We lease delivery aircraft with ground support to health services in remote districts. Local crews load them, knock them about and truck them between bases. We need an unmanned, battery-electric aircraft that takes off and lands vertically and travels on a fixed wing.

1. Carry 4 kg of medical freight, in parcels up to 225 × 180 × 110 mm.
2. Fly 150 km with 2.5 kg on board, at 100 km/h or more, without recharging.
3. Weigh no more than 30 kg at take-off, and measure no more than 3.0 m in width or length, to suit our pads.
4. Come apart with hand tools so that each piece fits our transport cases, 1,330 × 980 × 575 mm inside.
5. Let one person without tools exchange the cargo and restore full energy within five minutes. Supply one spare, empty housing for the exchangeable battery with each aircraft.
6. Land under control with full cargo after the failure of any one lift drive or any one battery.
7. Survive a touchdown at 0.5 m/s that falls on one foot first.
8. Let a crew replace broken landing gear, a lift drive or a damaged wing end within 30 minutes, with hand tools.
9. Let the crew make the aircraft safe from a place at least 350 mm from any propeller.
10. Keep two independent data links, since it flies out of sight.
11. Work outdoors in strong sun and steady rain.
12. We will take 150 a year. Aim for a build cost of €20,000 each, batteries included, and no more than €60,000 for tooling.

## Design

**What the flights ask for**

I design for 22.5 kg without cargo, or 26.5 kg with 4 kg. Hover then takes 26.5 × 9.81 = 260 N. The other cases are one lift drive out, a gust that puts 250 N on one outer wing panel, and a foot that lands first.

**Hovering on eight, flying on two**

| Choice | Taken | Set aside, and why |
|---|---|---|
| Flight | Fixed lift rotors, two pushers, wing | Rotors alone: 150 km takes 1.5 h at 4 kW, so 6 kWh or about 24 kg of cells. Tilting rotors: each pivot must work before every landing |
| Lift drives | Eight | Four: 74 N each at 30 kg, and no balanced set after one fails |
| Wing | Centre and two outer panels | One piece of 2.72 m: the case's longest diagonal is 1.75 m |
| Skins | Formed polycarbonate | Laid-up carbon: lighter and stiffer, but hours of handwork per skin |

Each rotor lifts 32.5 N on average. With one out, four of the rest need about 63 N, or 71 N at 30 kg. On a 533 mm propeller a motor of 1,300 W would give 70 N and leave nothing for steering, so I take one of 1,750 W, which should give 85 N. These are estimates to test: scaled up from hover, at 500 W for 32.5 N, 1,750 W gives only 75 N. If the measured thrust is that low, the motor must grow.

Two booms, 760 mm apart, carry the rotors alternately above and below. In plan the discs pass 18 mm ahead of the wing and 23 mm behind it, which sets the inner rotors' places.

**A wing that fits the transport case**

The centre section keeps its inner wings. Each outer panel slides in on a 15.875 mm spar and a 6 mm pin, which one M3 screw locks. That screw goes into the pin, so the main spars have no holes.

The gust load acts 830 mm from the middle, 707 mm outside the spar fitting: 177 N m. Two dowels 48 mm apart take 3.7 kN each, or 270 MPa of bearing on the 2.28 mm main frame. Frame and main spars are therefore 7075. Alone, the spar would be weakest in the 2 mm gap between its inner doubler and the outer spar: 250 N × 545 mm on a 19.05/16 mm tube gives 400 MPa. I count on a yield of about 455 MPa. A wing should survive 1.5 times its limit load, here 600 MPa, so a 7075 sleeve, 22.2 mm across and 120 mm long, is bonded over the gap. That leaves 180 MPa there, or 270 MPa at 1.5 times the load. Past the sleeve's outer end the inner spar takes at most 295 MPa, even if the outer spar bears only at the two ends of its seat. Beside the fitting and at the panel joint the nested tubes take 330 MPa, or 495 MPa at 1.5 times the load. Such tube breaks at about 530 MPa, so a load test must show that both places hold.

**Booms that carry rotors, pushers and legs**

Each boom is a 57.15 × 0.9 mm aluminium tube in three lengths. Saddles are let into it, with the motor on the outer face and its controller on the inner. Each saddle's four screws go into a liner that stiffens the notched wall, at 85/4 = 21 N each in thrust.

Four M5 bolts join boom and wing through aluminium posts. The printed pylon fairs them and holds the plug but takes none of their pull, so plastic cannot creep under the bolts. Over each leg a bar is bonded inside the tube, with the leg socket's pegs bonded into it. I estimate 33 MPa in the wall for the hard landing, still to be tested.

| Axis | Torque needed | Motor gives, rated/peak |
|---|---|---|
| Lift, 8 | Hover: 500 W at 4,500 rpm, 1.06 N m. At 85 N: 1,750 W at 7,300 rpm, 2.3 N m | 1.3/2.4 N m |
| Pusher, 2 | Cruise: 450 W at 4,500 rpm, 0.95 N m. Full power, for short bursts only: 2,000 W at 7,600 rpm, 2.5 N m | 1.6/2.8 N m |
| Aileron, 2 | 625 Pa × 0.0192 m² × 20 mm: 0.24 N m | 0.6/1.1 N m |
| Ruddervator, 2 | Half that area: 0.12 N m | 0.6/1.1 N m |
| Latch, 4 | Friction only, on the ground | 0.6/1.1 N m |

Rotors and pushers are driven directly, on the motors' own bearings. Servo arm and horn are both 13 mm long, so the servo's torque reaches the surface unchanged. A pusher blade reaches 241 mm, but its axis is 190 mm above ground. An angle sensor parks the blades level before landing, and a magnetic detent holds them.

**Skins cheap enough to replace**

| Pieces | Material | Process, and what it asks |
|---|---|---|
| Pod shells, wing and tail skins | Polycarbonate, 1.5 and 0.9 mm | Formed over plugs, routed; pod parts at its waist, wing at its edges |
| Wing cores | Foam | Routed; halves with a flat face |
| Most ribs and frames, cargo box, case walls | Phenolic laminate | Laser; flat, many with tenons |
| Main frame | Aluminium 7075 | Laser, drilled, reamed |
| Spar fittings | Aluminium 7075 | Milled; dowel holes reamed with the frame |
| Booms | Aluminium 6061 | Sawn stock tube, notched |
| Liners, clamp and leg bars, coolers | Aluminium 6061 | Extruded; constant section |
| Saddles | Aluminium 6061 | Milled from two sides |
| Tips, control surfaces, pylons, sockets | ASA | Printed; no tools, stands sunlight |
| Legs | PA6-GF30 | Injection moulded; tapered for the core |

The cost aim decides this table. Plugs are cheap tools, and stock tube needs none. Legs get a mould because there are 600 a year, plus spares. Skins of 0.9 mm need backing over the wing's large panels, so foam is bonded between them and the spars.

**Two batteries, each meant to land the aircraft alone**

Four cells in parallel lie in a lift-out case and five in the nose, twelve in series: 43.2 V × 45 Ah = 1.94 kWh. The nose cells also balance the tail. Full lift is held to 240 A, and the smaller block gives 4 × 60 = 240 A. Ideal diodes keep one block from feeding the other.

Motors, propellers, controllers, servos, cell blocks, modems, probes and connectors are bought. Supply leads of 16 mm² run through the inner wing to a fuse board in each boom. Keyed connectors mate as wing, boom and tail go together. There are no hoses.

Foam seals the battery hatch, tail seam and wing joints. The servos are sealed, the boards are to be varnished, and the cargo bay drains through the belly.

**Building it, and opening it again**

1. Bolt the spar fittings to the main frame, ream the dowel holes through both, anodise and refit. Bond on the frames and bay walls.
2. Fit boards and leads, then close the pod.
3. Fit the inner spars with their sleeves, and lay the leads before cores and skins close the wing.
4. Slide coolers, liners and leg bars, in that order, into the boom tubes, then fit couplers, saddles and legs.
5. Bolt on the booms; add outer panels, tails, propellers, nose, battery and cargo box.

In service a leg comes off with four screws, a lift unit with four and an outer panel with one. The control surfaces' servos come out on their covers.

**Against the brief**

1. Cargo: met for room, at 250 × 205 × 125 mm inside. Flight with 4 kg is to be tested.
2. Range and speed: to be tested. With 85% of the energy usable and four minutes of hover, 1.38 kWh is left. At an estimated 0.9 kW and 115 km/h that gives 176 km.
3. Mass and size: size met, at 2.72 m wide and about 2.09 m long. Mass is open: I planned 26.5 kg, but my sum of the parts runs to 29.1 kg loaded, before the changes still to come.
4. Transport: met. The centre section is 917 × 874 × 222 mm without its nose; the longest piece, an outer panel, is 1,074 mm.
5. Turnaround: missed. Cargo and case lift out by hand, but the case holds only 44% of the energy. The nose needs 25 Ah / 30 A = 50 minutes of charging. The spare housing is included. Hand latches must replace the nose's four screws, so that a charged nose can be swapped in; it then needs a spare housing too, and the whole exchange has to be timed. How such latches hold the 4.8 kg nose in a gust and a hard landing, and how a hand reaches them in the battery bay, has to be worked out.
6. One failure: to be tested. At 29.1 kg the four hardest-worked rotors need 69 of their 85 N. At 30 kg it would be 71 N, which leaves a fifth more for steering. Four at 85 N draw 4 × 1,750 / 43.2 = 162 A. All eight would draw 324 A, so the flight board holds them together to the 240 A that the smaller battery can give. At 69 N a motor gives at least 1.9 N m, above its rated 1.3, so how long it bears that has to be measured, as does what the smaller battery still gives when nearly empty.
7. Touchdown: to be tested.
8. Repairs: to be timed.
9. Safe switch: met. It is near the left wing tip, over 400 mm from the nearest blade.
10. Links: open. Satellite and cellular are separate radio paths. On one 5 V converter both would fail together, so the satellite modem has its own on the flight board, fed from the right servo supply. Its 2 W add 0.3 A there to the servos' 4 A, and the supply gives 5 A. But if the avionics supply fails, a servo supply stands in, with up to 12.5 W or 1.7 A more. That makes 6 A, so both servo supplies must be enlarged. Both links still share the flight board, without which the aircraft can't fly either.
11. Weather: to be tested. The nose seam, with a live connector behind it, still needs a seal.
12. Cost: not costed. Parts and tools have to be priced against both limits. Formed skins, stock tube and printed fittings serve it.

Trade-offs, and points still open:
- The wing is small, at 0.51 m² with its tips. At 29.1 kg it needs a lift coefficient of 0.90 at 115 km/h, which leaves little room for slower flight, so the stall speed must be known before release.
- With 4 kg in the middle of the box, the centre of gravity is only 10 mm ahead of the neutral point when the pushers stop. A strap draws short parcels forward. Loose at the rear, a 4 kg parcel 100 mm long uses up those 10 mm (4 × 75 / 29.1), so the tails must grow; their size has to be worked out.
- The lower rotors' tips pass about 97 mm above the ground, so pads must be mown, which I have yet to ask of the buyer.
- There is one flight board and one power board, and each boom has a single supply. If any of these fails the aircraft falls. Either they must be doubled, or routes must avoid settlements, and pads must be clear of people at each take-off and landing. The buyer hasn't agreed to such limits, so this holds up release too.
- Main frame and spar fittings are a matched set, replaced together.

The model that follows still lacks the nose latches and their spare housing, the larger tails, the larger servo supplies and the nose seam's seal. They hold up its release, and all but the spare housing must share the 0.9 kg left below 30 kg.

design.py (build123d, millimetres) builds the pieces and their assembly, and ends with product, the parts list, where each made piece names the folder of its shop programs. Its other words: bodies: what moves as one, the first standing still; joins: how the copies of a body hold; joints: a tree, each at 0 in the pose drawn; stops: copies that meet at the end of a range; loops: pins that close a linkage; cables: drawn only; order: each copy with the way it comes from, and how far; show: about six seconds of the product at work; beside: lies by the product; carries: the load of its use; yearly: how many are made in a year; spec: the ratings, loads, sizes and flows of such a product; drives: what moves each axis; tools: tool points with their payload; balances: it walks, flies, swims or balances; tolerances: datums, sizes and fits that matter, by piece. Part 1 of 5:

FILE: design.py
"""An electric delivery aircraft with eight lift rotors, two pushers and a fixed wing.

x runs along the span to the aircraft's left, y aft from the wing's leading edge, z up.
"""

import functools
import math
from bisect import bisect

from build123d import *


# ---------------------------------------------------------------- sizes: whole aircraft
SPAN = 2720
DATUM_Z = 249  # the pod's axis and the wing's chord plane, above the ground
BOND = 0.2  # adhesive line
BUTT = 0.08  # half the adhesive line; the pod is parted at its waist and the wing at its edges
SEAM = 0.8  # gap round a hatch
PLATE, THIN_PLATE, THICK_PLATE = 2, 1.5, 3
TENON = 20
M2_CLEAR, M3_CLEAR, M4_CLEAR, M5_CLEAR = 2.2, 3.4, 4.5, 5.5
COUNTERSINK_D = 6.72  # ISO 10642 M3
PILOT, SMALL_PILOT, SMALL_CLEAR = 2.3, 1.7, 2.6  # for tapping screws of 2.9 and 2.2

# ---------------------------------------------------------------- sizes: pod
POD_HALF_WIDTH, POD_HALF_HEIGHT = 147, 110
NOSE_Y, WIDEST_Y = -553, 57
POD_END_Y = 615
POD_FULLNESS = 2.2  # 2 would be an ellipse
PLAN_CURVE = ((1.85, 1.87), (2.3, 1.6))  # exponents of the fore body and of the aft body
SIDE_CURVE = ((1.85, 2.3), (2.6, 1.7))
SHELL = 1.5
NOSE_SEAM_Y, HATCH_END_Y, TAIL_SEAM_Y = -290, 20, 309
HATCH_Z, COVER_Z, LID_Z = 54, 29, 60  # lower edges of battery lid, centre cover and cargo lid
HATCH_FRONT_Y, HATCH_FRONT_HALF, HATCH_CORNER_R, HATCH_SWEEP = -252, 62, 60, 46
BELLY_HALF, BELLY_FRONT_Y, BELLY_CORNER_R = 108, 22, 8
BELLY_SCREWS_X, BELLY_SCREWS_Y = 20, (28, 301)
LUG_W, LUG_H = 56, 12
ROOT_WINDOW_Y, ROOT_WINDOW_UP, ROOT_WINDOW_DOWN = (52, 163), 15, 6
WINDOW_CUTTER_D, WINDOW_CUTTER_X = 32, 154
BAY = (205, 250, 125)
BAY_FRONT_Y, BAY_PLAY_X, BAY_PLAY_Y = 36, 1.5, 2
BAY_HALF = BAY[0] / 2 + THIN_PLATE + BAY_PLAY_X
BAY_REAR_Y = BAY_FRONT_Y + BAY[1] + 2 * (THIN_PLATE + BAY_PLAY_Y)
BAY_Y = (BAY_FRONT_Y + BAY_REAR_Y) / 2
BAY_WALL_Z, BAY_TENONS_Z = 55, (-40, 40)
RING_BAND = 12
FLANGE_STEP, FLANGE_LAP, FLANGE_LIP = 2.5, 11.5, 7  # from the edge of the battery hatch
SEAL_T, SEAL_PRESS, TAIL_SEAL = 3, 1.1, (6, 17)  # sponge strips under the seams
TAIL_POSTS, TAIL_POST_L = (92, 45), 15
TAIL_RING_Y = BAY_REAR_Y + PLATE + TAIL_POST_L
FITTING_X, FITTING_W, FITTING_FOOT, FITTING_NOSE_R = 122.6, 30, (60, 9), 14
FITTING_BOLTS, FITTING_BORE, FITTING_PINS, FITTING_PIN = (18, 46), 19.2, 48, (6, 12)
FRAME_T, M4_WASHER, M5_WASHER = 2.28, (4.3, 9, 0.8), (5.3, 10, 1)  # the main frame's sheet, and ISO 7089 washers
SOCKET_L, SOCKET_FOOT = 26, (40, 24, 3)
POWER_WAY, SIGNAL_WAY, LINK_WAY = (121, -41), (112, -14), (116.5, 51)  # cable ways in main and rear frame
POWER_GROMMET, LINK_GROMMET, GROMMET_LIP = (15, 19, 24), (10, 13, 16), 2  # bore, groove and rim
GUIDE_X, GUIDE_LOW_Z, GUIDE_HIGH_Z, GUIDE_TENONS_Z = 77, 14, 50, (-45, -62)  # battery guides
FLOOR_TENONS_Y, STOP_H = (-100, -20), 20
RUNNER, RUNNER_WALL, RUNNER_PLAY, RUNNER_RAMP = (10, 14, 68), 5, 0.3, 12  # corner guides of the battery
SENSOR_Y, SENSOR_PITCH, SENSOR_SEAT_Z, SENSOR_WINDOW_D = -250, 28, -80, 15
SENSOR_BODY, SENSOR_SCREWS = (24, 22, 18), 30
TRAY_Z, TRAY_END_Y, TRAY_HALVES, GUSSET_X, GUSSET = -20, 500, (72, 48), 30, (150, 50)
MODEM, MODEM_AT, ANTENNA, ANTENNA_AT = (44, 46, 14), (32, 428), (38, 14), (22, 478)

# ---------------------------------------------------------------- sizes: boards
BOARD_T, HEAVY_BOARD_T = 1.6, 2.4  # power and boom boards have eight layers of heavy copper
VOLTS, SERVO_VOLTS, PUSHER_AMPS, SERVO_AMPS = 43.2, 7.4, 46, 2  # a pusher and a servo at full load
LIFT_AMPS = 120  # one boom at full lift
POWER_BOARD, POWER_HOLES, POWER_Z, SPACER_H, SPACER_FRAME_T = (152, 130), (136, 120), -27, 8.4, 4.8
POWER_PADS_X, POWER_PADS_Y = 68, {"in plus": 11, "in minus": -9, "out minus": -28, "out plus": -47}
TERMINAL_PINS, TERMINAL_PITCH, TERMINAL_HOLE, LUG_Z = 5, 2.54, 1.475, 9  # press-fit screw terminals M6, and the axis of a lead in its ring lug
POWER_PLUGS_X = {"left link": 51, "left latch": 33, "arm": 19, "camera": 6, "master": -6, "range": -19, "right latch": -33, "right link": -51}
POWER_BUS_Y = 48
FLIGHT_BOARD, FLIGHT_HOLES, FLIGHT_Y, DAMPER = (120, 84), (112, 76), 346, (8, 13, 4)
FLIGHT_SIDE_PLUGS_Y, FLIGHT_REAR_PLUGS_X, FLIGHT_SEAT_X = (-28, -11.5, 7, 24), (-30, -7, 7, 30), -18.5
BOOM_BOARD, BOOM_HOLES, BOOM_BOARD_Y, BOOM_BOARD_Z = (44, 88), (36, 24), 223, -11
BOOM_PADS_Y, BOOM_LANE_X, BOOM_FEED_X, BOOM_FEED_Y, BOOM_PUSHER_X, BOOM_SIGNAL_Y = 37, 17.5, 8.5, -26, 4.6, 29  # the leads leave a lane free for the boom's bolts
BOOM_BRANCHES = [(-BOOM_LANE_X, -1), (BOOM_LANE_X, -1), (BOOM_LANE_X, 1), (-BOOM_LANE_X, 1)]  # x, front or rear end
FEED_HOLE, PUSHER_HOLE, BRANCH_HOLE, BRANCH_PITCH = 5.6, 4.4, 3, 5.8  # where the heavy leads are soldered in
MONITOR_BOARD, MONITOR_HOLES, MONITOR_Y = (84, 44), (56, 36), -28

# ---------------------------------------------------------------- sizes: cells and nose module
CELL_D, CELL_L, CELL_HOLDER, CELL_PITCH, CELL_RIM = 21.6, 70.2, 5, 22.7, 1.2  # 21700 power cells
CASE_CELLS, NOSE_CELLS = ((6, 7, 6, 5),) * 2, ((5, 6, 7, 6, 5), (4, 5, 6, 5, 4), (2, 3, 2))  # the rows of each layer
BUSBAR_COVER, NOSE_COVER = 1.3, 8.6  # the rear end of the nose's block holds its fuse, shunt and protection
CHARGE_SOCKET, CHARGE_Z, CHARGE_LEAD_X = (27, 12, 16), -22, 62
NOSE_WINDOW, NOSE_WINDOW_Z, NOSE_MONITOR_Z, NOSE_BUS_Z, CRADLE_T = (132, 84), 12, 28, 47, 7.5
BULKHEAD_SCREWS, ANCHOR_NUT, NOSE_PIN, NOSE_PIN_AT = ((32, 66), (56, -60)), (16, 8, 6), (6, 24), (88, 42)
NOSE_PLUG, NOSE_PLUG_AT, NOSE_POLES = (30, 50, 20, 12), (-93, 0), 24  # a connector's depth, width, height and engagement

# ---------------------------------------------------------------- sizes: battery case
CASE_W, CASE_L, CASE_H = 150, 206, 137
CASE_Y, CASE_Z = -102, -75  # middle of its underside, in the pod
CASE_TOP = CASE_Z + CASE_H
CASE_SCREW_Z, CASE_SCREW_PITCH, CASE_SCREW_COUNT = CASE_TOP - 5, 32, 5
CASE_PLY, PLY_BAND, PLY_TONGUE = 0.5, (CASE_W - 4, 19), (74, 18)  # a further ply under the screws
TUB_BAND = 14  # the seam round the foot of the case
TUB_FLOOR, TUB_RIM, TUB_POST = 1.8, (1.3, 10), 5
NUT_STRIP = (140, 9, 3.04)
RIB_BORDER, RIB_WINDOW_HALF, RIB_GUSSET = 5, 108, (42, 11)
PLUG, PLUG_Y, PLUG_SCREWS, PLUG_LEADS_Y = (22, 80, 35), -90, 70, (-76, -65)
PLUG_X = CASE_W / 2 + PLUG[0] / 2 + BOND
PLUG_STUD = (8, 12, 7)  # diameter, length and drop of the stud that centres the plug
PLUG_EYE = (3, -6, 10)  # diameter, place and drop of the hole in its side
SOCKET, BLADE, BLADE_PITCH, BLADE_FLOAT = (14, 80, 26), (3, 24, 16), 40, 0.7
CELL_LEADS_X, BALANCE_LEADS_X, BUS_LEAD_AT, DECK_TONGUE_Y = 25, 60, (92, -90), -44
HANDLE_W, HANDLE_H, HANDLE_BAR, HANDLE_T, HANDLE_R = 140, 62, 16, 14, 24
HANDLE_SCREWS, HANDLE_NOTCH, HANDLE_EYE = ((62, 22), (23, 53)), (26, 7, 4), (5, 13)
HANDLE_PIN, HANDLE_PIVOT = (4, 26), (-95, 82)
WELL_WALL, WELL_FLOOR, WELL_PLAY, WELL_SWING, WELL_FINGERS = 4, 1.8, 1, 7.5, (44, 16)
WELL_SCREWS, WELL_SCREWS_Y = (86, 22), -123
SPARE_AT, SPARE_TURN = (-381, -1092), 204  # the second case, on the ground

# ---------------------------------------------------------------- sizes: cargo box and latches
BOX_Z = -62.5
BOX_TOP = BOX_Z + THIN_PLATE + BAY[2]
BOX_FINGERS_Z, BOX_FINGERS_X, BOX_FINGERS_Y = (-40, 0, 40), (-70, 0, 70), (-90, -30, 30, 90)
RAIL_Y, RAIL_Z, RAIL_H, RAIL_T = (95, 255), 28, 8, 6
CATCH_TONGUE, CATCH_BUTTON, CATCH_Z, BARB, LID_RIB_T = (36, 24), (16, 12), 76, 3, 4
CATCH_ARM, CATCH_SLIT, KEEPER_X, KEEPER_PEG, KEEPER_WALL = 46, 1, 58, (10, 14), 1.4
CARGO_PIVOT = (BAY_Y, 88)
STRAP, STRAP_LOOP, STRAP_SLOT, STRAP_Z = (20, 1), (100, 120), (4, 22), -30
LATCH_REACH, CARGO_LATCH_Y, BATTERY_LATCH_Y, LATCH_TURN = 11.5, 191, -35, 90
CARGO_LATCH_PLAY, BATTERY_LATCH_PLAY = 0.8, 0.3
PAWL_W, PAWL_R, PAWL_T, PAWL_SCREWS, BRACKET_T, LEDGE = 14, 13, 3.04, 9, 9, (163, 24)
RELEASE_ARM, RELEASE_W, FAIRLEAD, FAIRLEAD_AT = 10, 6, (3.4, 7), (18, 11)
SEAT_SWITCH, SEAT_SWITCH_AT = (7, 24, 10), (236, 17)

# ---------------------------------------------------------------- sizes: wing
ROOT_X, JOINT_X, TIP_X = 158, 436, 1130
ROOT_EDGE_Y, TIP_EDGE_Y = 5, 17
ROOT_CHORD, TIP_CHORD = 220, 160
WING_FOIL = (0.115, 0.025)  # thickness and camber, as shares of the chord
SKIN = 0.9
RIB_GAP = SKIN + 0.15
JOINT_GAP = 0.6
JOINT_SEAL_T, JOINT_SEAL_PRESS = 2, 0.6
TIP_ROWS = [  # x, leading edge, chord, rise; a piece of its own
    (TIP_X + BOND, TIP_EDGE_Y, TIP_CHORD, 0), (1140, 17.2, 159, 0.1), (1165, 18, 156, 1), (1200, 21, 150, 5), (1235, 27, 141, 12),
    (1270, 36, 128, 20), (1305, 50, 108, 30), (1335, 68, 80, 39), (1352, 86, 50, 44), (SPAN / 2, 102, 20, 47)]
PRINT_WALL, ROOF_PITCH, ROOF_DEPTH = 1.4, 55, 14  # a printed hollow closes under a pitched roof
COLLAR_ROWS = [(ROOT_X - BOND, 0), (153.5, 0.7), (150, 2.4), (147.8, 5)]  # x, flare; the blend ends in a land
SPAR_Y, SPAR_Z, REAR_SPAR_Y, REAR_SPAR_Z = 65, 4.5, 155, 4
SPAR_BORE, PIN_BORE = 16, (6.1, 36)  # reamed for the outer spar and the wing pin
INNER_SPAR, OUTER_SPAR, TIP_SPAR, REAR_SPAR = (19.05, (19.05 - SPAR_BORE) / 2), (15.875, 1.5), (12.7, 0.9), (9.525, 1.9)
INNER_SPAR_X = (FITTING_X - FITTING_W / 2, JOINT_X - JOINT_GAP / 2)
OUTER_SPAR_X, TIP_SPAR_X = (286, 880), (350, 1165)  # the tip spar doubles the outer one across the joint
DOUBLER_X = (INNER_SPAR_X[0], OUTER_SPAR_X[0] - 2)
SPAR_SLEEVE, SPAR_SLEEVE_L = (22.225, (22.225 - INNER_SPAR[0] - BOND) / 2), 120  # over the gap between doubler and outer spar
LOCK_X, WING_PIN, WING_PIN_HEAD = 414, (6, 36), (9, 2)  # the lock leaves the main spars without holes
INNER_RIBS_X, ROOT_RIB_T, TIP_SPIGOT, TIP_BOSS_D = (ROOT_X + PLATE / 2, 402), 6, 12, 17
INNER_CORE_Y, OUTER_CORE_Y, OUTER_CORES_X = (27, 181), (27, 43), {1: 445, -1: 500}  # the outer cores' front edge, and where each begins
LEAD_GROOVE, ARMING_LANE_Y, SERVO_LANE_Y = (9, 5), 88, 131
ARMING_AT, ARMING_SWITCH = (1070, 98), (14, 13)  # over 400 from the nearest blade
WING_WAY_Y, WING_WAY_Z, PROBE_WAY_Y, WING_PLUG_Y, WING_PLUG = (95, 133), 4, 47, 127, (14, 14, 8, 8)
BLOCK_L, BLOCK_T, PYLON_BOLT_PITCH = 42, (19.05, 12.7), 30  # front and rear
POST_W, POST_L, POST_Z = (19, 8.5), 9.53, -1.5  # front and rear, and their seats in the blocks
PYLON_BOLTS_Y = [y + k * PYLON_BOLT_PITCH / 2 for y in (SPAR_Y, REAR_SPAR_Y) for k in (-1, 1)]
PYLON_WAY = (17, 32, 105)  # width, length and middle of its cable way
PYLON_PLUG, PYLON_PLUG_Z = (22, 2 * (PYLON_WAY[2] - SPAR_Y) - BLOCK_L - BOND, 18, 12), -8  # the wing's leads pass behind it
FENCE_X, FENCE_T, FENCE_OUTLINE = 428, 11, [(20, 0), (20, -14), (112, -31), (196, -31), (206, -12), (206, 0)]
PROBE_X, PROBE_PITCH, PROBE_Z, PROBE_SEAT, PROBE = 1016, 22, 1, 3, (8.5, 82)
PROBE_BLOCK, PROBE_SHANK_D = (44, 12, 24), 5  # width, depth in view, whole depth

# ---------------------------------------------------------------- sizes: control surfaces
FLAP_CHORD, FLAP_NOSE_R, FLAP_GAP, FLAP_PLAY, FLAP_MARGIN = 40, 5, 7, 0.3, 2
AILERON_HORN_X, AILERON_HALF_L, RUDDER_HORN_X, RUDDER_HALF_L = 609, 240, 240, 120
AILERON_TRAVEL, RUDDER_TRAVEL = 20, 25
TORQUE_TUBE, HORN_T, KNUCKLE_T, KNUCKLE_BORE = (6.35, 0.9), 1.9, 3, 6.7
ARM, ARM_R, ARM_T, LINK_L, LINK_T, LINK_PIN_D = 13, 2.5, 2, 50, 3, 2
ARM_SLOT, ARM_SLOT_X = (10, 25), 2
SERVO, SERVO_AXIS, SERVO_TOP, SERVO_EARS, SERVO_SCREWS, SERVO_EAR_Z, SERVO_RIB_T = (10, 30, 35), 7.5, -3.5, 42, 36, -11, 6
SERVO_MID = SERVO[1] / 2 - SERVO_AXIS
AILERON_BAY, RUDDER_BAY = ((560, 616), (104, 158)), ((195, 247), (31, 81))  # a servo's room, along the span and the chord
BAY_END, BAY_BAR, COVER_LAP, COVER_SCREW_INSET = 14, 6, 8, 7
AILERON_KNUCKLES = [-HORN_T / 2 - FLAP_PLAY - KNUCKLE_T / 2,
                    *(HORN_T / 2 + k * AILERON_HALF_L + (2 * k - 1) * (FLAP_PLAY + KNUCKLE_T / 2) for k in (1, 2))]
RUDDER_KNUCKLES = [k * (HORN_T / 2 + RUDDER_HALF_L + FLAP_PLAY + KNUCKLE_T / 2) for k in (-1, 1)]

# ---------------------------------------------------------------- sizes: booms
BOOM_X, BOOM_Z, CANT = 380, 190, 8
BOOM_D, BOOM_WALL = 57.15, 0.9
BOOM_R, BORE_R = BOOM_D / 2, BOOM_D / 2 - BOOM_WALL
FRONT_TUBE_Y, CENTRE_TUBE_Y, REAR_TUBE_Y = (-760, -160.3), (-160, 315), (315.3, 1025)
BOOM_NOSE_L, BOOM_NOSE_SPIGOT, BOOM_NOSE_SCREWS = 68, 33, (9, 26)
COUPLER_D, COUPLER_BORE, COUPLER_IN, COUPLER_OUT = 55, 49.2, 45, 35  # clears the smallest bore of drawn tube
COUPLER_LAND, CLOCKING_PIN, COUPLER_PIN_Y, POD_PIN_Y = (47.6, 4), (3, 6), -18, 1005
BOOM_PLUG, SLED_WALL, SLED_SCREW, PLUG_DISC_Y = (18, 36, 24, 10), 2.4, 12, 24.5
COUPLER_SCREWS, COUPLER_ANGLES = (12, 37), (45, 135, 225, 315)
PYLON_Y, PYLON_L, PYLON_W, PYLON_SEAM_Z = 10, 196, 29, 41
CLAMP_BAR, ACCESS_D = (25, 46, 7), 9.5
CLAMP_WRAP, CLAMP_WINGS = 80, (4, 1.5)  # degrees to each side, and thickness at the crown and at the tips
ROTORS = [(-555, 1), (-280, -1), (515, 1), (790, -1)]  # y, above or below the boom
ROTOR_ANGLES = [153, 83, 100, 98, 129, 108, 128, 84]
SADDLE_D, SADDLE_Z, MOTOR_Z, NOTCH_D = 68, 18, 21, 69
EAR_X, EAR_L, EAR_Z, EAR_LEAN, EAR_SCREWS, EAR_SCREW_Z = 31.5, 36, 7.5, 30, 20, 12.5
LINER_L, LINER_WALL, LINER_PAD_X, SLED_SHELL, EAR_HOLE = 44, 1.2, 18.5, 1.8, 3.2
MOTOR_D, LIFT_MOTOR_H, CRUISE_MOTOR_H, MOTOR_HUB = 67, 27, 36, (26, 4)
MOTOR_BOLTS, MOTOR_SHAFT_D, MOTOR_RELIEF_D, PHASE_Y, PHASE_SLOT = 30, 6, 10, 24, (13, 5)
CONTROLLER, CONTROLLER_Y, CONTROLLER_SCREWS, CONTROLLER_BASE = (28, 45, 9), -7.5, 33, 2.5
COOLER, COOLER_Y, COOLER_SCREWS = (30, 48, 6), 600, 16  # under a pusher's controller
LIFT_PROP, CRUISE_PROP = (533, 165, 46), (483, 457, 38)  # diameter, pitch, widest chord
PROP_HUB, PROP_SCREWS, PROP_PLATE = (27, 9), 18, (25, 1.9)
BLADE_ROWS = [(0.02, 0.4, 0.36), (0.07, 0.46, 0.3), (0.14, 0.66, 0.17), (0.22, 0.9, 0.11), (0.32, 1, 0.09), (0.45, 0.94, 0.08),
              (0.6, 0.79, 0.08), (0.75, 0.61, 0.08), (0.88, 0.43, 0.08), (0.96, 0.28, 0.1), (1, 0.12, 0.18)]  # radius, chord, thickness
CRUISE_ANGLES = (0, 42)
LEGS_Y, LEG_SPLAY, LEG_TOP, LEG_WALL = (-640, 384), 10.5, 38, 2
LEG_ROOT, LEG_FOOT, LEG_SOLE = (104, 18), (54, 11), (44, 5)  # chord and thickness
LEG_RAKE = (LEG_ROOT[0] - LEG_FOOT[0]) / 2
LEG_L = BOOM_Z / math.cos(math.radians(LEG_SPLAY)) - LEG_SOLE[1] / 2 * math.tan(math.radians(LEG_SPLAY))
LEG_FLARE = [(29.6, 118, 25), (33, 109, 20.5), (LEG_TOP - BOND, *LEG_ROOT)]  # depth, chord, thickness; the blend ends in a land
LEG_TONGUE, LEG_SCREWS, LEG_SCREW_Z, LEG_SEAT_X = (60, 42), 26, 47, 8
LEG_EDGE_WALLS = (2.4, 3.2)  # the edges are so many walls thick at root and foot, which drafts the core
LEG_CUFF = (82, 0.4)  # depth and step of the seam where the thicker wall of the root ends
LEG_PEGS, LEG_PEG_D, LEG_PEG_L, LEG_BAR_L = 48, 6, 8, 64

# ---------------------------------------------------------------- sizes: tails
TAIL_Y, TAIL_RISE = 990, 40.6  # leading edge at the root, angle above level
TAIL_ROOT_X, TAIL_CAP_X, TAIL_L = 90, 380, 398  # from the boom's axis
TAIL_CHORDS, TAIL_FOIL = (138, 122), (0.125, 0)
TAIL_SPAR_D, TAIL_SPAR_Y, TAIL_SPAR_X, TAIL_RIB_X = 7.938, 26, (36, 306), 300
TAIL_PIN, TAIL_PIN_Y, TAIL_WAY_Y, TAIL_SCREW_X, TAIL_SEAT = (4, 20), 92, 56, 46, 6
POD_SLEEVE_Y = (880, 960)  # the tail pod's front end is a piece of its own
TAIL_POD_ROWS = [(POD_SLEEVE_Y[1] + BOND, 61), (1040, 61.5), (1120, 64), (1170, 66.5), (1203, 67)]  # y, diameter
TAIL_POD_WALL = 2
PLATE_SPIGOT, PLATE_BORE, PLATE_SCREW, PLATE_LEADS = (60, 16), 54, 10, (20.5, 12)  # cruise motor plate
SHIELD_D = 38
CRUISE_Y = TAIL_POD_ROWS[-1][0]


# ---------------------------------------------------------------- shared shapes
def tan(degrees):
    return math.tan(math.radians(degrees))


def between(a, b, share):
    return a + (b - a) * share


def region(x=(-2000, 2000), y=(-2000, 2000), z=(-2000, 2000)):
    """A block between the given limits."""
    return Solid.make_box(x[1] - x[0], y[1] - y[0], z[1] - z[0], Plane((x[0], y[0], z[0])))


def prism(plan, low, high):
    """A plan, raised from one height to another."""
    return Solid.extrude(plan.face().moved(Pos(0, 0, low)), (0, 0, high - low))


def aim(point, direction):
    """A place whose z axis points along a direction."""
    return Location(Plane(origin=point, z_dir=direction))


def across(place):
    """The same place on the other side of the aircraft."""
    (x, y, z), (a, b, c) = place.position, place.orientation
    return Location((-x, y, z), (a, -b, -c))


def mirrored(piece):
    with BuildPart() as other:
        add(piece)
        mirror(about=Plane.YZ, mode=Mode.REPLACE)
    return other.part


def corners(width, length):
    return [(i * width / 2, j * length / 2) for i in (-1, 1) for j in (-1, 1)]


def facing_front(y):
    """A sketch plane across the pod, with x and z as its axes; it extrudes forward."""
    return Plane.XZ.offset(-y)


@functools.cache
def pod_line(half, curve, wall):
    """The pod's plan or side outline as (y, distance from the axis), moved inward by a wall."""
    line = []
    for k in range(401):
        share = abs(math.cos(math.pi * k / 400))
        (along, out), end = (curve[0], NOSE_Y) if k < 200 else (curve[1], POD_END_Y)
        line.append((between(WIDEST_Y, end, share), half * max(1 - share ** along, 0) ** (1 / out)))
    steps = [(line[max(k - 1, 0)], line[min(k + 1, 400)]) for k in range(401)]
    return [(y + wall * (b[1] - a[1]) / math.dist(a, b), r - wall * (b[0] - a[0]) / math.dist(a, b)) for (y, r), (a, b) in zip(line, steps)]


def pod_halves(y, wall=0):
    """Half width and half height of the pod at a station."""
    sizes = []
    for line in (pod_line(POD_HALF_WIDTH, PLAN_CURVE, wall), pod_line(POD_HALF_HEIGHT, SIDE_CURVE, wall)):
        k = min(max(bisect(line, (y,)), 1), len(line) - 1)
        sizes.append(between(line[k - 1][1], line[k][1], (y - line[k - 1][0]) / (line[k][0] - line[k - 1][0])))
    return sizes


def pod_height(x, y, wall=0):
    """How far the pod's skin lies above, or below, its axis."""
    width, height = pod_halves(y, wall)
    return height * max(1 - abs(x / width) ** POD_FULLNESS, 0) ** (1 / POD_FULLNESS)


def pod_ring(y, wall=0):
    """The pod's outline at a station, as one closed curve."""
    width, height = pod_halves(y, wall)
    points = []
    for k in range(32):
        side, up = math.sin(math.pi * k / 16), -math.cos(math.pi * k / 16)
        reach = (abs(side) ** POD_FULLNESS + abs(up) ** POD_FULLNESS) ** (-1 / POD_FULLNESS)
        points.append((width * reach * side, height * reach * up))
    return Wire([Edge.make_spline([Vector(p) for p in points], periodic=True, parameters=list(range(33)))])


def pod_section(y, inset=0):
    """The room inside the shell at a station, for a frame to be bonded into."""
    return Face(pod_ring(y, SHELL + BOND / 2 + inset))


@functools.cache
def pod(wall=0):
    """The pod's body; with a wall, the room inside it."""
    first, last = NOSE_Y + wall + 0.05, POD_END_Y - wall - 0.3
    stations = [between(first, last, (1 - math.cos(math.pi * k / 40)) / 2) for k in range(41)]
    return Solid.make_loft([facing_front(y) * pod_ring(y, wall) for y in stations])


def shell(where):
    """The part of the pod's skin that lies in a region."""
    return (pod() & where) - pod(SHELL)


def on_belly(x, y):
    """A place on the underside of the pod, square to its skin."""
    slope_x, slope_y = pod_height(x + 0.5, y) - pod_height(x - 0.5, y), pod_height(x, y + 0.5) - pod_height(x, y - 0.5)
    return aim((x, y, -pod_height(x, y)), (-slope_x, -slope_y, -1))


def foil_point(share, chord, foil, side):
    """A point of a four-digit aerofoil with a blunt trailing edge; side is 1 above and -1 below."""
    thickness, camber = foil
    half = 5 * thickness * chord * (0.2969 * share ** 0.5 - 0.126 * share - 0.3516 * share ** 2 + 0.2843 * share ** 3 - 0.1036 * share ** 4)
    arch = (0.8 * share - share ** 2) / 0.16 if share < 0.4 else (0.2 + 0.8 * share - share ** 2) / 0.36
    return Vector(share * chord, camber * chord * arch + side * (half + share * SKIN + BUTT))


def foil_line(edge_y, chord, foil, side, wall=0, end=1):
    """One side of an aerofoil from its nose aft, as (y, z), moved inward by a wall."""
    points = []
    for k in range(25):
        share = end * (1 - math.cos(math.pi * k / 24)) / 2
        run = (foil_point(share + 1e-4, chord, foil, side) - foil_point(max(share - 1e-4, 0), chord, foil, side)).normalized() if k else Vector(0, side)
        inward = Vector(0, -side) if k == 24 else Vector(run.Y, -run.X) * side
        points.append(foil_point(share, chord, foil, side) + inward * wall + Vector(edge_y, 0))
    return points


def foil_face(edge_y, chord, foil, wall=0, end=1):
    upper, lower = (foil_line(edge_y, chord, foil, side, wall, end) for side in (1, -1))
    outline = [*upper[:0:-1], (upper[0] + lower[0]) / 2, *lower[1:]]
    return Face(Wire([Edge.make_spline(outline), Edge.make_line(outline[-1], outline[0])]))


def wing_station(x):
    """Leading edge, chord and aerofoil of the wing."""
    share = max(x - JOINT_X, 0) / (TIP_X - JOINT_X)
    return between(ROOT_EDGE_Y, TIP_EDGE_Y, share), between(ROOT_CHORD, TIP_CHORD, share), WING_FOIL


def tail_station(x):
    """The same for a tail, whose trailing edge is straight."""
    chord = between(*TAIL_CHORDS, (x - TAIL_ROOT_X) / (TAIL_CAP_X - TAIL_ROOT_X))
    return TAIL_CHORDS[0] - chord, chord, TAIL_FOIL


def rib_face(station, end_y=None, gap=RIB_GAP):
    """The room between two skins, back to end_y."""
    edge_y, chord, foil = station
    return foil_face(edge_y, chord, foil, gap, 0.9 if end_y is None else (end_y - edge_y) / chord)


def skin_height(station, y, side):
    edge_y, chord, foil = station
    return foil_point((y - edge_y) / chord, chord, foil, side).Y


def skin(ends, station_at, side):
    """The upper or lower skin between two places along the span."""
    with BuildPart() as sheet:
        for x in (between(*ends, k / 6) for k in range(7)):
            outside, inside = foil_line(*station_at(x), side), foil_line(*station_at(x), side, SKIN)
            with BuildSketch(Plane.YZ.offset(x)):
                with BuildLine():
                    Spline(*outside)
                    Line(outside[-1], inside[-1])
                    Spline(*inside[::-1])
                    Line(inside[0], outside[0])
                make_face()
        loft()
    return sheet.part


def tube(size, ends, plane=Plane.YZ):
    """A length of tube along a plane's normal."""
    with BuildPart() as length:
        with BuildSketch(plane.offset(ends[0])):
            Circle(size[0] / 2)
            Circle(size[0] / 2 - size[1], mode=Mode.SUBTRACT)
        extrude(amount=ends[1] - ends[0])
    return length.part


def centred(ends):
    return (ends[0] - ends[1]) / 2, (ends[1] - ends[0]) / 2


ALONG_BOOM = Plane(origin=(0, 0, 0), x_dir=(0, 0, 1), z_dir=(0, 1, 0))
INTO = (Align.CENTER, Align.CENTER, Align.MAX)
ONTO = (Align.CENTER, Align.CENTER, Align.MIN)

# The aileron's hinge follows the trailing edge, and lies on the camber line.
AILERON_SWEEP = math.degrees(math.atan2(TIP_EDGE_Y + TIP_CHORD - ROOT_EDGE_Y - ROOT_CHORD, TIP_X - JOINT_X))
AILERON_Z = 2.7
AILERON_DROOP = math.degrees(math.atan2(AILERON_Z, FLAP_CHORD))


def hinge_y(station):
    return station[0] + station[1] - FLAP_CHORD


AILERON_PLAN = Pos(AILERON_HORN_X, hinge_y(wing_station(AILERON_HORN_X))) * Rot(0, 0, AILERON_SWEEP)
AILERON_HINGE = AILERON_PLAN * Pos(0, 0, AILERON_Z) * Rot(-AILERON_DROOP, 0, 0)
RUDDER_HINGE = Pos(RUDDER_HORN_X, hinge_y(tail_station(RUDDER_HORN_X)))


# ---------------------------------------------------------------- pod: shells
def hatch_plan(inset=0):
    with BuildSketch() as plan:
        wide = POD_HALF_WIDTH + 15
        side = [(HATCH_FRONT_HALF, HATCH_FRONT_Y), (wide, HATCH_FRONT_Y + (wide - HATCH_FRONT_HALF) * tan(HATCH_SWEEP)), (wide, HATCH_END_Y + 20)]
        Polygon(*side, *[(-x, y) for x, y in side[::-1]], align=None)
        fillet(plan.vertices().group_by(Axis.Y)[0], HATCH_CORNER_R)
        if inset:
            offset(amount=-inset)
    return plan.sketch


def belly_plan(inset=0):
    with BuildSketch() as plan:
        with Locations((0, BELLY_FRONT_Y + inset)):
            RectangleRounded(2 * (BELLY_HALF - inset), TAIL_SEAM_Y + 20, BELLY_CORNER_R - inset, align=(Align.CENTER, Align.MIN))
    return plan.sketch


def root_window_plan():
    """Where spars and cables leave the pod, as a side cutter leaves it."""
    with BuildSketch() as plan:
        with GridLocations(2 * WINDOW_CUTTER_X, 0, 2, 1), Locations((0, sum(ROOT_WINDOW_Y) / 2)):
            SlotOverall(ROOT_WINDOW_Y[1] - ROOT_WINDOW_Y[0] + 8, WINDOW_CUTTER_D, rotation=90)
    return plan.sketch


def sensor_plan():
    with BuildSketch() as plan:
        with Locations((0, SENSOR_Y)), GridLocations(SENSOR_PITCH, 0, 3, 1):
            Circle(SENSOR_WINDOW_D / 2)
    return plan.sketch


MAIN_SHELL_Y = (NOSE_SEAM_Y + BUTT, TAIL_SEAM_Y - SEAM / 2)
BELLY_SCREW_SPOTS = [on_belly(k * BELLY_SCREWS_X, y) for y in BELLY_SCREWS_Y for k in (-1, 1)]


def make_nose_half():
    with BuildPart() as half:
        add(shell(region(y=(NOSE_Y - 1, NOSE_SEAM_Y - SEAM / 2), z=(BUTT, 200))))
    return half.part


def make_fairing_half():
    with BuildPart() as half:
        add(shell(region(y=(TAIL_SEAM_Y + SEAM / 2, POD_END_Y + 1), z=(BUTT, 200))))
    return half.part


def make_upper_shell():
    with BuildPart() as upper:
        add(shell(region(y=MAIN_SHELL_Y, z=(BUTT, 200))))
        add(prism(hatch_plan(), HATCH_Z, 200), mode=Mode.SUBTRACT)
        add(region(y=(HATCH_END_Y, POD_END_Y), z=(COVER_Z, 200)), mode=Mode.SUBTRACT)
        extrude(root_window_plan(), amount=ROOT_WINDOW_UP, mode=Mode.SUBTRACT)
    return upper.part


def make_lower_shell():
    with BuildPart() as lower:
        add(shell(region(y=MAIN_SHELL_Y, z=(-200, -BUTT))))
        extrude(belly_plan(), amount=-200, mode=Mode.SUBTRACT)
        extrude(sensor_plan(), amount=-200, mode=Mode.SUBTRACT)
        extrude(root_window_plan(), amount=-ROOT_WINDOW_DOWN, mode=Mode.SUBTRACT)
    return lower.part


def make_centre_cover():
    with BuildPart() as cover:
        add(shell(region(y=(HATCH_END_Y + SEAM, MAIN_SHELL_Y[1]), z=(COVER_Z + SEAM, 200))))
        add(region(y=(BAY_FRONT_Y, BAY_REAR_Y), z=(LID_Z, 200)), mode=Mode.SUBTRACT)
    return cover.part


def make_belly_cover():
    with BuildPart() as cover:
        add(shell(prism(belly_plan(SEAM), -200, -20) & region(y=MAIN_SHELL_Y)))
        with Locations(*BELLY_SCREW_SPOTS):
            Cylinder(M3_CLEAR / 2, 4 * SHELL, mode=Mode.SUBTRACT)
    return cover.part


SEAL_SEAT = SHELL + SEAL_T - SEAL_PRESS  # how far the hatch seal's seat lies under the pod's skin
PACKER_DEPTHS, FLANGE_DEPTHS = (SHELL + BOND, SEAL_SEAT - BOND / 2), (SEAL_SEAT, SEAL_SEAT + SHELL)


def hatch_room(inset):
    """What lies over the battery hatch, drawn in on all sides."""
    return prism(hatch_plan(inset), HATCH_Z + inset, 200) & region(y=(NOSE_Y, HATCH_END_Y + SEAM - inset))


def hatch_ring(depths, outer, inner):
    """A strip all round the hatch, between two depths under the pod's skin and two insets from the hatch's edge."""
    with BuildPart() as ring:
        add((pod(depths[0]) & hatch_room(outer)) - pod(depths[1]))
        add(hatch_room(inner), mode=Mode.SUBTRACT)
    return ring.part


def make_hatch_packer():
    """Bonded under the edge of the battery hatch; its thickness sets the seal's squeeze."""
    return hatch_ring(PACKER_DEPTHS, -FLANGE_LAP, -FLANGE_STEP)


def make_hatch_flange():
    """Bonded under the packer. Its ledge carries the seal all round."""
    return hatch_ring(FLANGE_DEPTHS, -FLANGE_LAP, FLANGE_LIP)


def make_hatch_seal():
    """Lies on the flange's ledge, under the seam; the lid squeezes it by over a third."""
    return hatch_ring((SEAL_SEAT - SEAL_T, SEAL_SEAT), 0.5 - FLANGE_STEP, FLANGE_LIP)


def make_tail_seal():
    """A strip 17 deep, squeezed by an eighth in the 15 between rear frame and tail ring; open at the keel, where the seam drains."""
    with BuildPart() as seal:
        with BuildSketch(facing_front(BAY_REAR_Y + PLATE)):
            add(pod_section(TAIL_RING_Y, 1))
            add(pod_section(TAIL_RING_Y, 1 + TAIL_SEAL[0]), mode=Mode.SUBTRACT)
            Rectangle(LUG_W + 2, 2 * POD_HALF_HEIGHT, align=(Align.CENTER, Align.MAX), mode=Mode.SUBTRACT)
        extrude(amount=-TAIL_SEAL[1])
    return seal.part


def belly_lug(limits, spots):
    """A block on a frame that takes two screws of the belly cover."""
    with BuildPart() as lug:
        add(pod(SHELL + BOND / 2) & region((-LUG_W / 2, LUG_W / 2), limits, (-200, LUG_H - pod_height(0, limits[0]))))
        with Locations(*spots):
            Cylinder(PILOT / 2, 3 * LUG_H, mode=Mode.SUBTRACT)
    return lug.part


def make_front_lug():
    return belly_lug((BELLY_FRONT_Y + 1, MAIN_FRAME_Y), BELLY_SCREW_SPOTS[:2])


def make_rear_lug():
    return belly_lug((BAY_REAR_Y + PLATE, TAIL_SEAM_Y - 2), BELLY_SCREW_SPOTS[2:])


# ---------------------------------------------------------------- pod: frames
SLOT = (PLATE + BOND, TENON + BOND)
TAIL_POST_SPOTS = corners(2 * TAIL_POSTS[0], 2 * TAIL_POSTS[1])
FITTING_BOLT_SPOTS = [(k * FITTING_X + x, SPAR_Z + z) for k in (1, -1) for x, z in corners(*FITTING_BOLTS)]
FITTING_PIN_SPOTS = [(k * FITTING_X, SPAR_Z + j * FITTING_PINS / 2) for k in (1, -1) for j in (-1, 1)]
BAY_TENON_SPOTS = [(k * (BAY_HALF + PLATE / 2), z) for k in (-1, 1) for z in BAY_TENONS_Z]
GUIDE_FRONT_Y, BULKHEAD_Y = NOSE_SEAM_Y + THICK_PLATE, NOSE_SEAM_Y - THICK_PLATE
MAIN_FRAME_Y = BAY_FRONT_Y - FRAME_T
STOPS_Y = [CASE_Y + k * (CASE_L / 2 + 1 + PLATE / 2) for k in (-1, 1)]


BULKHEAD_SCREW_SPOTS = [(k * x, z) for x, z in BULKHEAD_SCREWS for k in (-1, 1)]
NOSE_PIN_SPOTS = [(k * NOSE_PIN_AT[0], NOSE_PIN_AT[1]) for k in (-1, 1)]


def nose_joint(y):
    """What the two plates of the nose's joint share: holes for screws and guide pins, and the connector's window."""
    with BuildSketch() as plate:
        add(pod_section(y))
        with Locations(*BULKHEAD_SCREW_SPOTS):
            Circle(M5_CLEAR / 2, mode=Mode.SUBTRACT)
        with Locations(*NOSE_PIN_SPOTS):
            Circle((NOSE_PIN[0] + BOND) / 2, mode=Mode.SUBTRACT)
        with Locations(NOSE_PLUG_AT):
            Rectangle(NOSE_PLUG[2] + BOND, NOSE_PLUG[1] + BOND, mode=Mode.SUBTRACT)
    return plate.sketch


def make_nose_frame():
    """The front end of the main shell; the nose module is screwed to it from the battery bay."""
    with BuildPart() as frame:
        with BuildSketch(facing_front(GUIDE_FRONT_Y)):
            add(nose_joint(NOSE_SEAM_Y))
            with Locations((0, NOSE_WINDOW_Z)):
                RectangleRounded(*NOSE_WINDOW, 6, mode=Mode.SUBTRACT)
            with Locations(*[(k * (GUIDE_X + PLATE / 2), GUIDE_TENONS_Z[0]) for k in (-1, 1)]):
                Rectangle(*SLOT, mode=Mode.SUBTRACT)
        extrude(amount=THICK_PLATE)
    return frame.part


def make_nose_bulkhead():
    """Closes the nose module, and carries its cells, monitor and sockets."""
    with BuildPart() as bulkhead:
        with BuildSketch(facing_front(NOSE_SEAM_Y)):
            add(nose_joint(BULKHEAD_Y))
            with Locations((BALANCE_LEADS_X, NOSE_MONITOR_Z), (-BALANCE_LEADS_X, NOSE_BUS_Z), (CHARGE_LEAD_X, CHARGE_Z)):
                Circle(3.5, mode=Mode.SUBTRACT)
        extrude(amount=THICK_PLATE)
    return bulkhead.part


def cell_rows(counts):
    return [[((k - (count - 1) / 2) * CELL_PITCH, (row - (len(counts) - 1) / 2) * CELL_PITCH * math.sqrt(3) / 2) for k in range(count)] for row, count in enumerate(counts)]


def holder_outline(cells, play=0):
    rows = cell_rows(cells)
    side = [rows[0][-1], max(rows[::-1], key=len)[-1], rows[-1][-1]]
    with BuildSketch() as outline:
        Polygon(*side, *[(-x, y) for x, y in side[::-1]], align=None)
        offset(amount=CELL_D / 2 + CELL_RIM + play)
    return outline.sketch


def make_cell_cradle():
    """Holds the nose's cells in the shell, at the front end of their second layer."""
    front = BULKHEAD_Y - NOSE_COVER - 2 * CELL_L - CELL_HOLDER
    with BuildPart() as cradle:
        for y in (front, front + CRADLE_T):
            with BuildSketch(facing_front(y)):
                add(pod_section(y))
        loft()
        with BuildSketch(facing_front(front + CRADLE_T)):
            add(holder_outline(NOSE_CELLS[1], 0.15))
        extrude(amount=CRADLE_T, mode=Mode.SUBTRACT)
    return cradle.part

def make_main_frame():
    """The front wall of the bay. It carries the wing's bending from one spar fitting to the other, and takes it from each by two dowels.
    Their holes are drilled and reamed through frame and fittings together, and the three stay a matched set."""
    with BuildPart() as frame:
        with BuildSketch(facing_front(BAY_FRONT_Y)):
            add(pod_section(MAIN_FRAME_Y))
            with Locations(*FITTING_BOLT_SPOTS):
                Circle(M4_CLEAR / 2, mode=Mode.SUBTRACT)
            with Locations(*FITTING_PIN_SPOTS):
                Circle(FITTING_PIN[0] / 2, mode=Mode.SUBTRACT)
            with Locations(*BAY_TENON_SPOTS, *[(k * (GUIDE_X + PLATE / 2), GUIDE_TENONS_Z[1]) for k in (-1, 1)]):
                Rectangle(*SLOT, mode=Mode.SUBTRACT)
            for (x, z), (_, groove, _) in ((POWER_WAY, POWER_GROMMET), (LINK_WAY, LINK_GROMMET)):
                with Locations((-x, z), (x, z)):
                    Circle(groove / 2, mode=Mode.SUBTRACT)
        extrude(amount=FRAME_T)
    return frame.part


def make_rear_frame():
    with BuildPart() as frame:
        with BuildSketch(facing_front(BAY_REAR_Y + PLATE)):
            add(pod_section(BAY_REAR_Y + PLATE))
            with Locations(*TAIL_POST_SPOTS):
                Circle(M3_CLEAR / 2, mode=Mode.SUBTRACT)
            with Locations(*BAY_TENON_SPOTS, *[(k * GUSSET_X, TRAY_Z - GUSSET[1] / 2) for k in (-1, 1)]):
                Rectangle(*SLOT, mode=Mode.SUBTRACT)
            with Locations((0, TRAY_Z + PLATE / 2)):
                Rectangle(*SLOT[::-1], mode=Mode.SUBTRACT)
            with Locations(*[(k * SIGNAL_WAY[0], SIGNAL_WAY[1]) for k in (-1, 1)]):
                SlotOverall(36, 7, rotation=90, mode=Mode.SUBTRACT)
        extrude(amount=PLATE)
    return frame.part


def make_tail_ring():
    with BuildPart() as ring:
        with BuildSketch(facing_front(TAIL_RING_Y + THICK_PLATE)):
            add(pod_section(TAIL_RING_Y + THICK_PLATE))
            add(pod_section(TAIL_RING_Y + THICK_PLATE, RING_BAND), mode=Mode.SUBTRACT)
            for x, z in TAIL_POST_SPOTS:
                SlotCenterPoint((x * 1.08, z * 1.08), (x, z), RING_BAND)
            with Locations(*TAIL_POST_SPOTS):
                Circle(M3_CLEAR / 2, mode=Mode.SUBTRACT)
        extrude(amount=THICK_PLATE)
    return ring.part


def make_bay_wall():
    """A side of the bay; the cargo box hangs in the notch of its upper edge."""
    with BuildPart() as wall:
        with BuildSketch(Plane.YZ):
            with Locations((BAY_Y, 0)):
                Rectangle(BAY_REAR_Y - BAY_FRONT_Y, 2 * BAY_WALL_Z)
            for y, depth in ((BAY_FRONT_Y, FRAME_T), (BAY_REAR_Y, PLATE)):
                with Locations(*[(y, z) for z in BAY_TENONS_Z]):
                    Rectangle(2 * depth, TENON)
            with Locations((sum(RAIL_Y) / 2, RAIL_Z)):
                Rectangle(RAIL_Y[1] - RAIL_Y[0] + 4, BAY_WALL_Z, align=(Align.CENTER, Align.MIN), mode=Mode.SUBTRACT)
        extrude(amount=PLATE / 2, both=True)
    return wall.part


SOCKET_Z = CASE_TOP - PLUG[2] - SOCKET[2]  # underside of the battery's socket
SOCKET_SCREW_SPOTS = [(PLUG_Y + k * PLUG_SCREWS / 2, SOCKET_Z + 7) for k in (-1, 1)]


def make_battery_guide():
    keel = [(y, -pod_height(GUIDE_X + PLATE, y, SHELL + BOND / 2)) for y in (between(GUIDE_FRONT_Y, MAIN_FRAME_Y, k / 12) for k in range(13))]
    step_y = PLUG_Y + PLUG[1] / 2 + 1
    with BuildPart() as guide:
        with BuildSketch(Plane.YZ):
            with BuildLine():
                Spline(*keel)
                Polyline(keel[-1], (MAIN_FRAME_Y, GUIDE_HIGH_Z), (step_y, GUIDE_HIGH_Z), (step_y, GUIDE_LOW_Z), (GUIDE_FRONT_Y, GUIDE_LOW_Z), keel[0])
            make_face()
            for y, z, depth in zip((GUIDE_FRONT_Y, MAIN_FRAME_Y), GUIDE_TENONS_Z, (THICK_PLATE, FRAME_T)):
                with Locations((y, z)):
                    Rectangle(2 * depth, TENON)
            with Locations(*[(y, CASE_Z - PLATE / 2) for y in FLOOR_TENONS_Y]):
                Rectangle(*SLOT[::-1], mode=Mode.SUBTRACT)
            with Locations((CASE_Y, -40)), GridLocations(64, 0, 3, 1):
                RectangleRounded(52, 50, 12, mode=Mode.SUBTRACT)
            with Locations((SENSOR_Y, -24)):  # for the sensors' leads
                RectangleRounded(48, 46, 12, mode=Mode.SUBTRACT)
            with Locations((16, POWER_Z + (POWER_PADS_Y["in plus"] + POWER_PADS_Y["out plus"]) / 2 + 2)):  # for the main leads
                RectangleRounded(18, 74, 5, mode=Mode.SUBTRACT)
            with Locations((17, POWER_Z + POWER_BUS_Y)):  # for a monitor's lead
                RectangleRounded(22, 16, 5, mode=Mode.SUBTRACT)
            with Locations(*SOCKET_SCREW_SPOTS):
                Circle(M3_CLEAR / 2, mode=Mode.SUBTRACT)
        extrude(amount=PLATE / 2, both=True)
    return guide.part


def make_battery_floor():
    front = STOPS_Y[0] - 6
    side = [(GUIDE_X - 12, front), (GUIDE_X, front + 30), (GUIDE_X, STOPS_Y[1] + 6)]
    with BuildPart() as floor:
        with BuildSketch():
            Polygon(*side, *[(-x, y) for x, y in side[::-1]], align=None)
            with Locations(*[(0, y) for y in FLOOR_TENONS_Y]):
                Rectangle(2 * (GUIDE_X + PLATE), TENON)
            with Locations(*[(0, y) for y in STOPS_Y]), GridLocations(4 * TENON, 0, 2, 1):
                Rectangle(*SLOT[::-1], mode=Mode.SUBTRACT)
            with Locations((0, CASE_Y)), GridLocations(66, 90, 2, 2):
                RectangleRounded(48, 70, 12, mode=Mode.SUBTRACT)
        extrude(amount=-PLATE)
    return floor.part


def make_battery_stop():
    with BuildPart() as stop:
        with BuildSketch(Plane.XZ):
            Rectangle(2 * GUIDE_X, STOP_H, align=(Align.CENTER, Align.MIN))
            chamfer(vertices().group_by(Axis.Y)[0], 6)
            with GridLocations(4 * TENON, 0, 2, 1):
                Rectangle(TENON, 2 * PLATE)
        extrude(amount=PLATE / 2, both=True)
    return stop.part


def make_battery_runner():
    """Takes a corner of the battery case, and centres it before the contacts meet. The corner lies on z, and both ends have a ramp."""
    (width, length, height), back = RUNNER, GUIDE_X - CASE_W / 2
    snug, wide = (RUNNER_PLAY, RUNNER_PLAY), (back - 0.4, RUNNER_WALL - 1.6)
    with BuildPart() as runner:
        with Locations((back, RUNNER_WALL)):
            Box(width + back, length + RUNNER_WALL, height, align=(Align.MAX, Align.MAX, Align.CENTER))
        for z, corner in ((-height / 2, wide), (RUNNER_RAMP - height / 2, snug), (height / 2 - RUNNER_RAMP, snug), (height / 2, wide)):
            with BuildSketch(Plane.XY.offset(z)), Locations(corner):
                Rectangle(2 * width, 2 * length, align=(Align.MAX, Align.MAX))
        loft(ruled=True, mode=Mode.SUBTRACT)
    return runner.part


FLIGHT_SPOTS = [(x, FLIGHT_Y + y) for x, y in corners(*FLIGHT_HOLES)]


def make_avionics_tray():
    front = BAY_REAR_Y + PLATE
    side = [(TRAY_HALVES[0], front), (TRAY_HALVES[0], MODEM_AT[1] - 30), (TRAY_HALVES[1], TRAY_END_Y)]
    with BuildPart() as tray:
        with BuildSketch():
            Polygon(*side, *[(-x, y) for x, y in side[::-1]], align=None)
            fillet(vertices().group_by(Axis.Y)[-1], 10)
            with Locations((0, front)):
                Rectangle(TENON, 2 * PLATE)
            with Locations((0, FLIGHT_Y)):
                RectangleRounded(44, 76, 10, mode=Mode.SUBTRACT)
            with Locations(*FLIGHT_SPOTS):
                Circle(M3_CLEAR / 2, mode=Mode.SUBTRACT)
        extrude(amount=PLATE)
    return tray.part


def make_tray_gusset():
    with BuildPart() as gusset:
        with BuildSketch(Plane.YZ):
            Polygon((0, 0), (0, -GUSSET[1]), (GUSSET[0], -6), (GUSSET[0], 0), align=None)
            with Locations((0, -GUSSET[1] / 2)):
                Rectangle(2 * PLATE, TENON)
        extrude(amount=PLATE / 2, both=True)
    return gusset.part


FITTING_REACH = SPAR_Y - BAY_FRONT_Y


def make_spar_fitting():
    """The main spar is bonded into its bore; its foot is bolted and dowelled to the main frame, metal on metal."""
    height, foot = FITTING_FOOT
    with BuildPart() as fitting:
        with BuildSketch(Plane.YZ):
            with Locations((-FITTING_REACH, 0)):
                Rectangle(foot, height, align=(Align.MIN, Align.CENTER))
                Rectangle(FITTING_REACH, 2 * FITTING_NOSE_R, align=(Align.MIN, Align.CENTER))
            Circle(FITTING_NOSE_R)
            fillet([v for v in vertices() if abs(v.X + FITTING_REACH - foot) < 0.01 and abs(v.Y) < height / 2 - 1], 6.5)
            Circle(FITTING_BORE / 2, mode=Mode.SUBTRACT)
        extrude(amount=FITTING_W / 2, both=True)
        chamfer(fitting.edges().filter_by(GeomType.CIRCLE).filter_by(lambda e: e.is_closed), 0.4)
        with Locations(facing_front(-FITTING_REACH)):
            with Locations(*corners(*FITTING_BOLTS)):
                Hole(4 / 2, foot)  # M4
            with GridLocations(0, FITTING_PINS, 1, 2):
                Hole(FITTING_PIN[0] / 2, foot)
    return fitting.part


def make_rear_spar_socket():
    with BuildPart() as socket:
        with BuildSketch():
            RectangleRounded(*SOCKET_FOOT[:2], 5)
        extrude(amount=SOCKET_FOOT[2])
        Cylinder(REAR_SPAR[0] / 2 + 3, SOCKET_L, align=ONTO)
        fillet(socket.edges().filter_by(GeomType.CIRCLE).group_by(Axis.Z)[1].filter_by(lambda e: e.is_closed), 3)
        with Locations((0, 0, SOCKET_L)):
            CounterSinkHole(REAR_SPAR[0] / 2 + BOND, REAR_SPAR[0] / 2 + 1, counter_sink_angle=90)
    return socket.part


SENSOR_SCREW_SPOTS = [(k * SENSOR_PITCH, SENSOR_Y + j * SENSOR_SCREWS / 2) for k in (-1, 1) for j in (-1, 1)]


def make_sensor_mount():
    with BuildPart() as mount:
        with BuildSketch(Plane.XY.offset(SENSOR_SEAT_Z)):
            with Locations((0, SENSOR_Y)):
                RectangleRounded(2 * SENSOR_PITCH + SENSOR_BODY[0], SENSOR_SCREWS + 10, 6)
            add(sensor_plan(), mode=Mode.SUBTRACT)
            with Locations(*SENSOR_SCREW_SPOTS):
                Circle(SMALL_PILOT / 2, mode=Mode.SUBTRACT)
        extrude(amount=-30)
        add(pod(SHELL + BOND / 2), mode=Mode.INTERSECT)
    return mount.part


def board_spacer(holes):
    """A frame with four posts that a circuit board is screwed to."""
    with BuildPart() as spacer:
        with BuildSketch():
            RectangleRounded(holes[0] + 8, holes[1] + 8, 4)
            RectangleRounded(holes[0] - 10, holes[1] - 10, 4, mode=Mode.SUBTRACT)
        extrude(amount=SPACER_FRAME_T)
        with Locations(*corners(*holes)):
            Cylinder(3.2, SPACER_H, align=ONTO)
            Cylinder(PILOT / 2, SPACER_H, align=ONTO, mode=Mode.SUBTRACT)
    return spacer.part


def make_power_spacer():
    return board_spacer(POWER_HOLES)


def make_monitor_spacer():
    return board_spacer(MONITOR_HOLES)


def board(size, holes, leads=(), thickness=BOARD_T):
    """A bare board; leads are the diameters and places of the holes for its heavy leads and terminals."""
    with BuildPart() as bare:
        with BuildSketch():
            RectangleRounded(*size, 3)
            for d, spots in ((3.2, corners(*holes)), *leads):
                with Locations(*spots):
                    Circle(d / 2, mode=Mode.SUBTRACT)
        extrude(amount=thickness)
    return bare.part


TERMINAL_SPOTS = [((i - TERMINAL_PINS // 2) * TERMINAL_PITCH, (j - TERMINAL_PINS // 2) * TERMINAL_PITCH) for i in range(TERMINAL_PINS) for j in range(TERMINAL_PINS)]


def make_power_board():
    pins = [(k * POWER_PADS_X + dx, y + dy) for k in (-1, 1) for y in POWER_PADS_Y.values() for dx, dy in TERMINAL_SPOTS]
    return board(POWER_BOARD, POWER_HOLES, [(TERMINAL_HOLE, pins)], HEAVY_BOARD_T)


def make_flight_board():
    return board(FLIGHT_BOARD, FLIGHT_HOLES)


def branch_holes(x, end):
    """Plus, then minus, of a lift motor's branch."""
    return [(x, end * (BOOM_PADS_Y + k * BRANCH_PITCH / 2)) for k in (-1, 1)]


def make_boom_board():
    return board(BOOM_BOARD, BOOM_HOLES, [(FEED_HOLE, [(k * BOOM_FEED_X, BOOM_FEED_Y) for k in (-1, 1)]), (PUSHER_HOLE, [(k * BOOM_PUSHER_X, BOOM_PADS_Y) for k in (-1, 1)]),
                                          (BRANCH_HOLE, [spot for branch in BOOM_BRANCHES for spot in branch_holes(*branch)])], HEAVY_BOARD_T)


def make_monitor_board():
    return board(MONITOR_BOARD, MONITOR_HOLES)


def make_latch_bracket():
    """Holds a servo upright, LATCH_REACH off the wall that it is bonded to. The front one of its two eyes leads the release cord."""
    with BuildPart() as bracket:
        with BuildSketch():
            with Locations((0, -LATCH_REACH)):
                Rectangle(SERVO_EARS + 1, LATCH_REACH + SERVO[0] / 2 + 2.5, align=(Align.CENTER, Align.MIN))
            with Locations((0, FAIRLEAD_AT[1])), GridLocations(2 * FAIRLEAD_AT[0], 0, 2, 1):
                with Locations((0, -FAIRLEAD[1] / 2)):
                    SlotCenterToCenter(FAIRLEAD[1], FAIRLEAD[1], rotation=90)
                Circle(FAIRLEAD[0] / 2, mode=Mode.SUBTRACT)
            Rectangle(SERVO[1] + 0.5, SERVO[0] + 0.5, mode=Mode.SUBTRACT)
            with GridLocations(SERVO_SCREWS, 0, 2, 1):
                Circle(SMALL_PILOT / 2, mode=Mode.SUBTRACT)
        extrude(amount=-BRACKET_T)
        with Locations((0, -LATCH_REACH)):
            Box(SERVO_EARS + 1, 3, 24, align=(Align.CENTER, Align.MIN, Align.MAX))
    return bracket.part


PAWL_SCREW_SPOTS = [(0, k * PAWL_SCREWS / 2) for k in (-1, 1)]
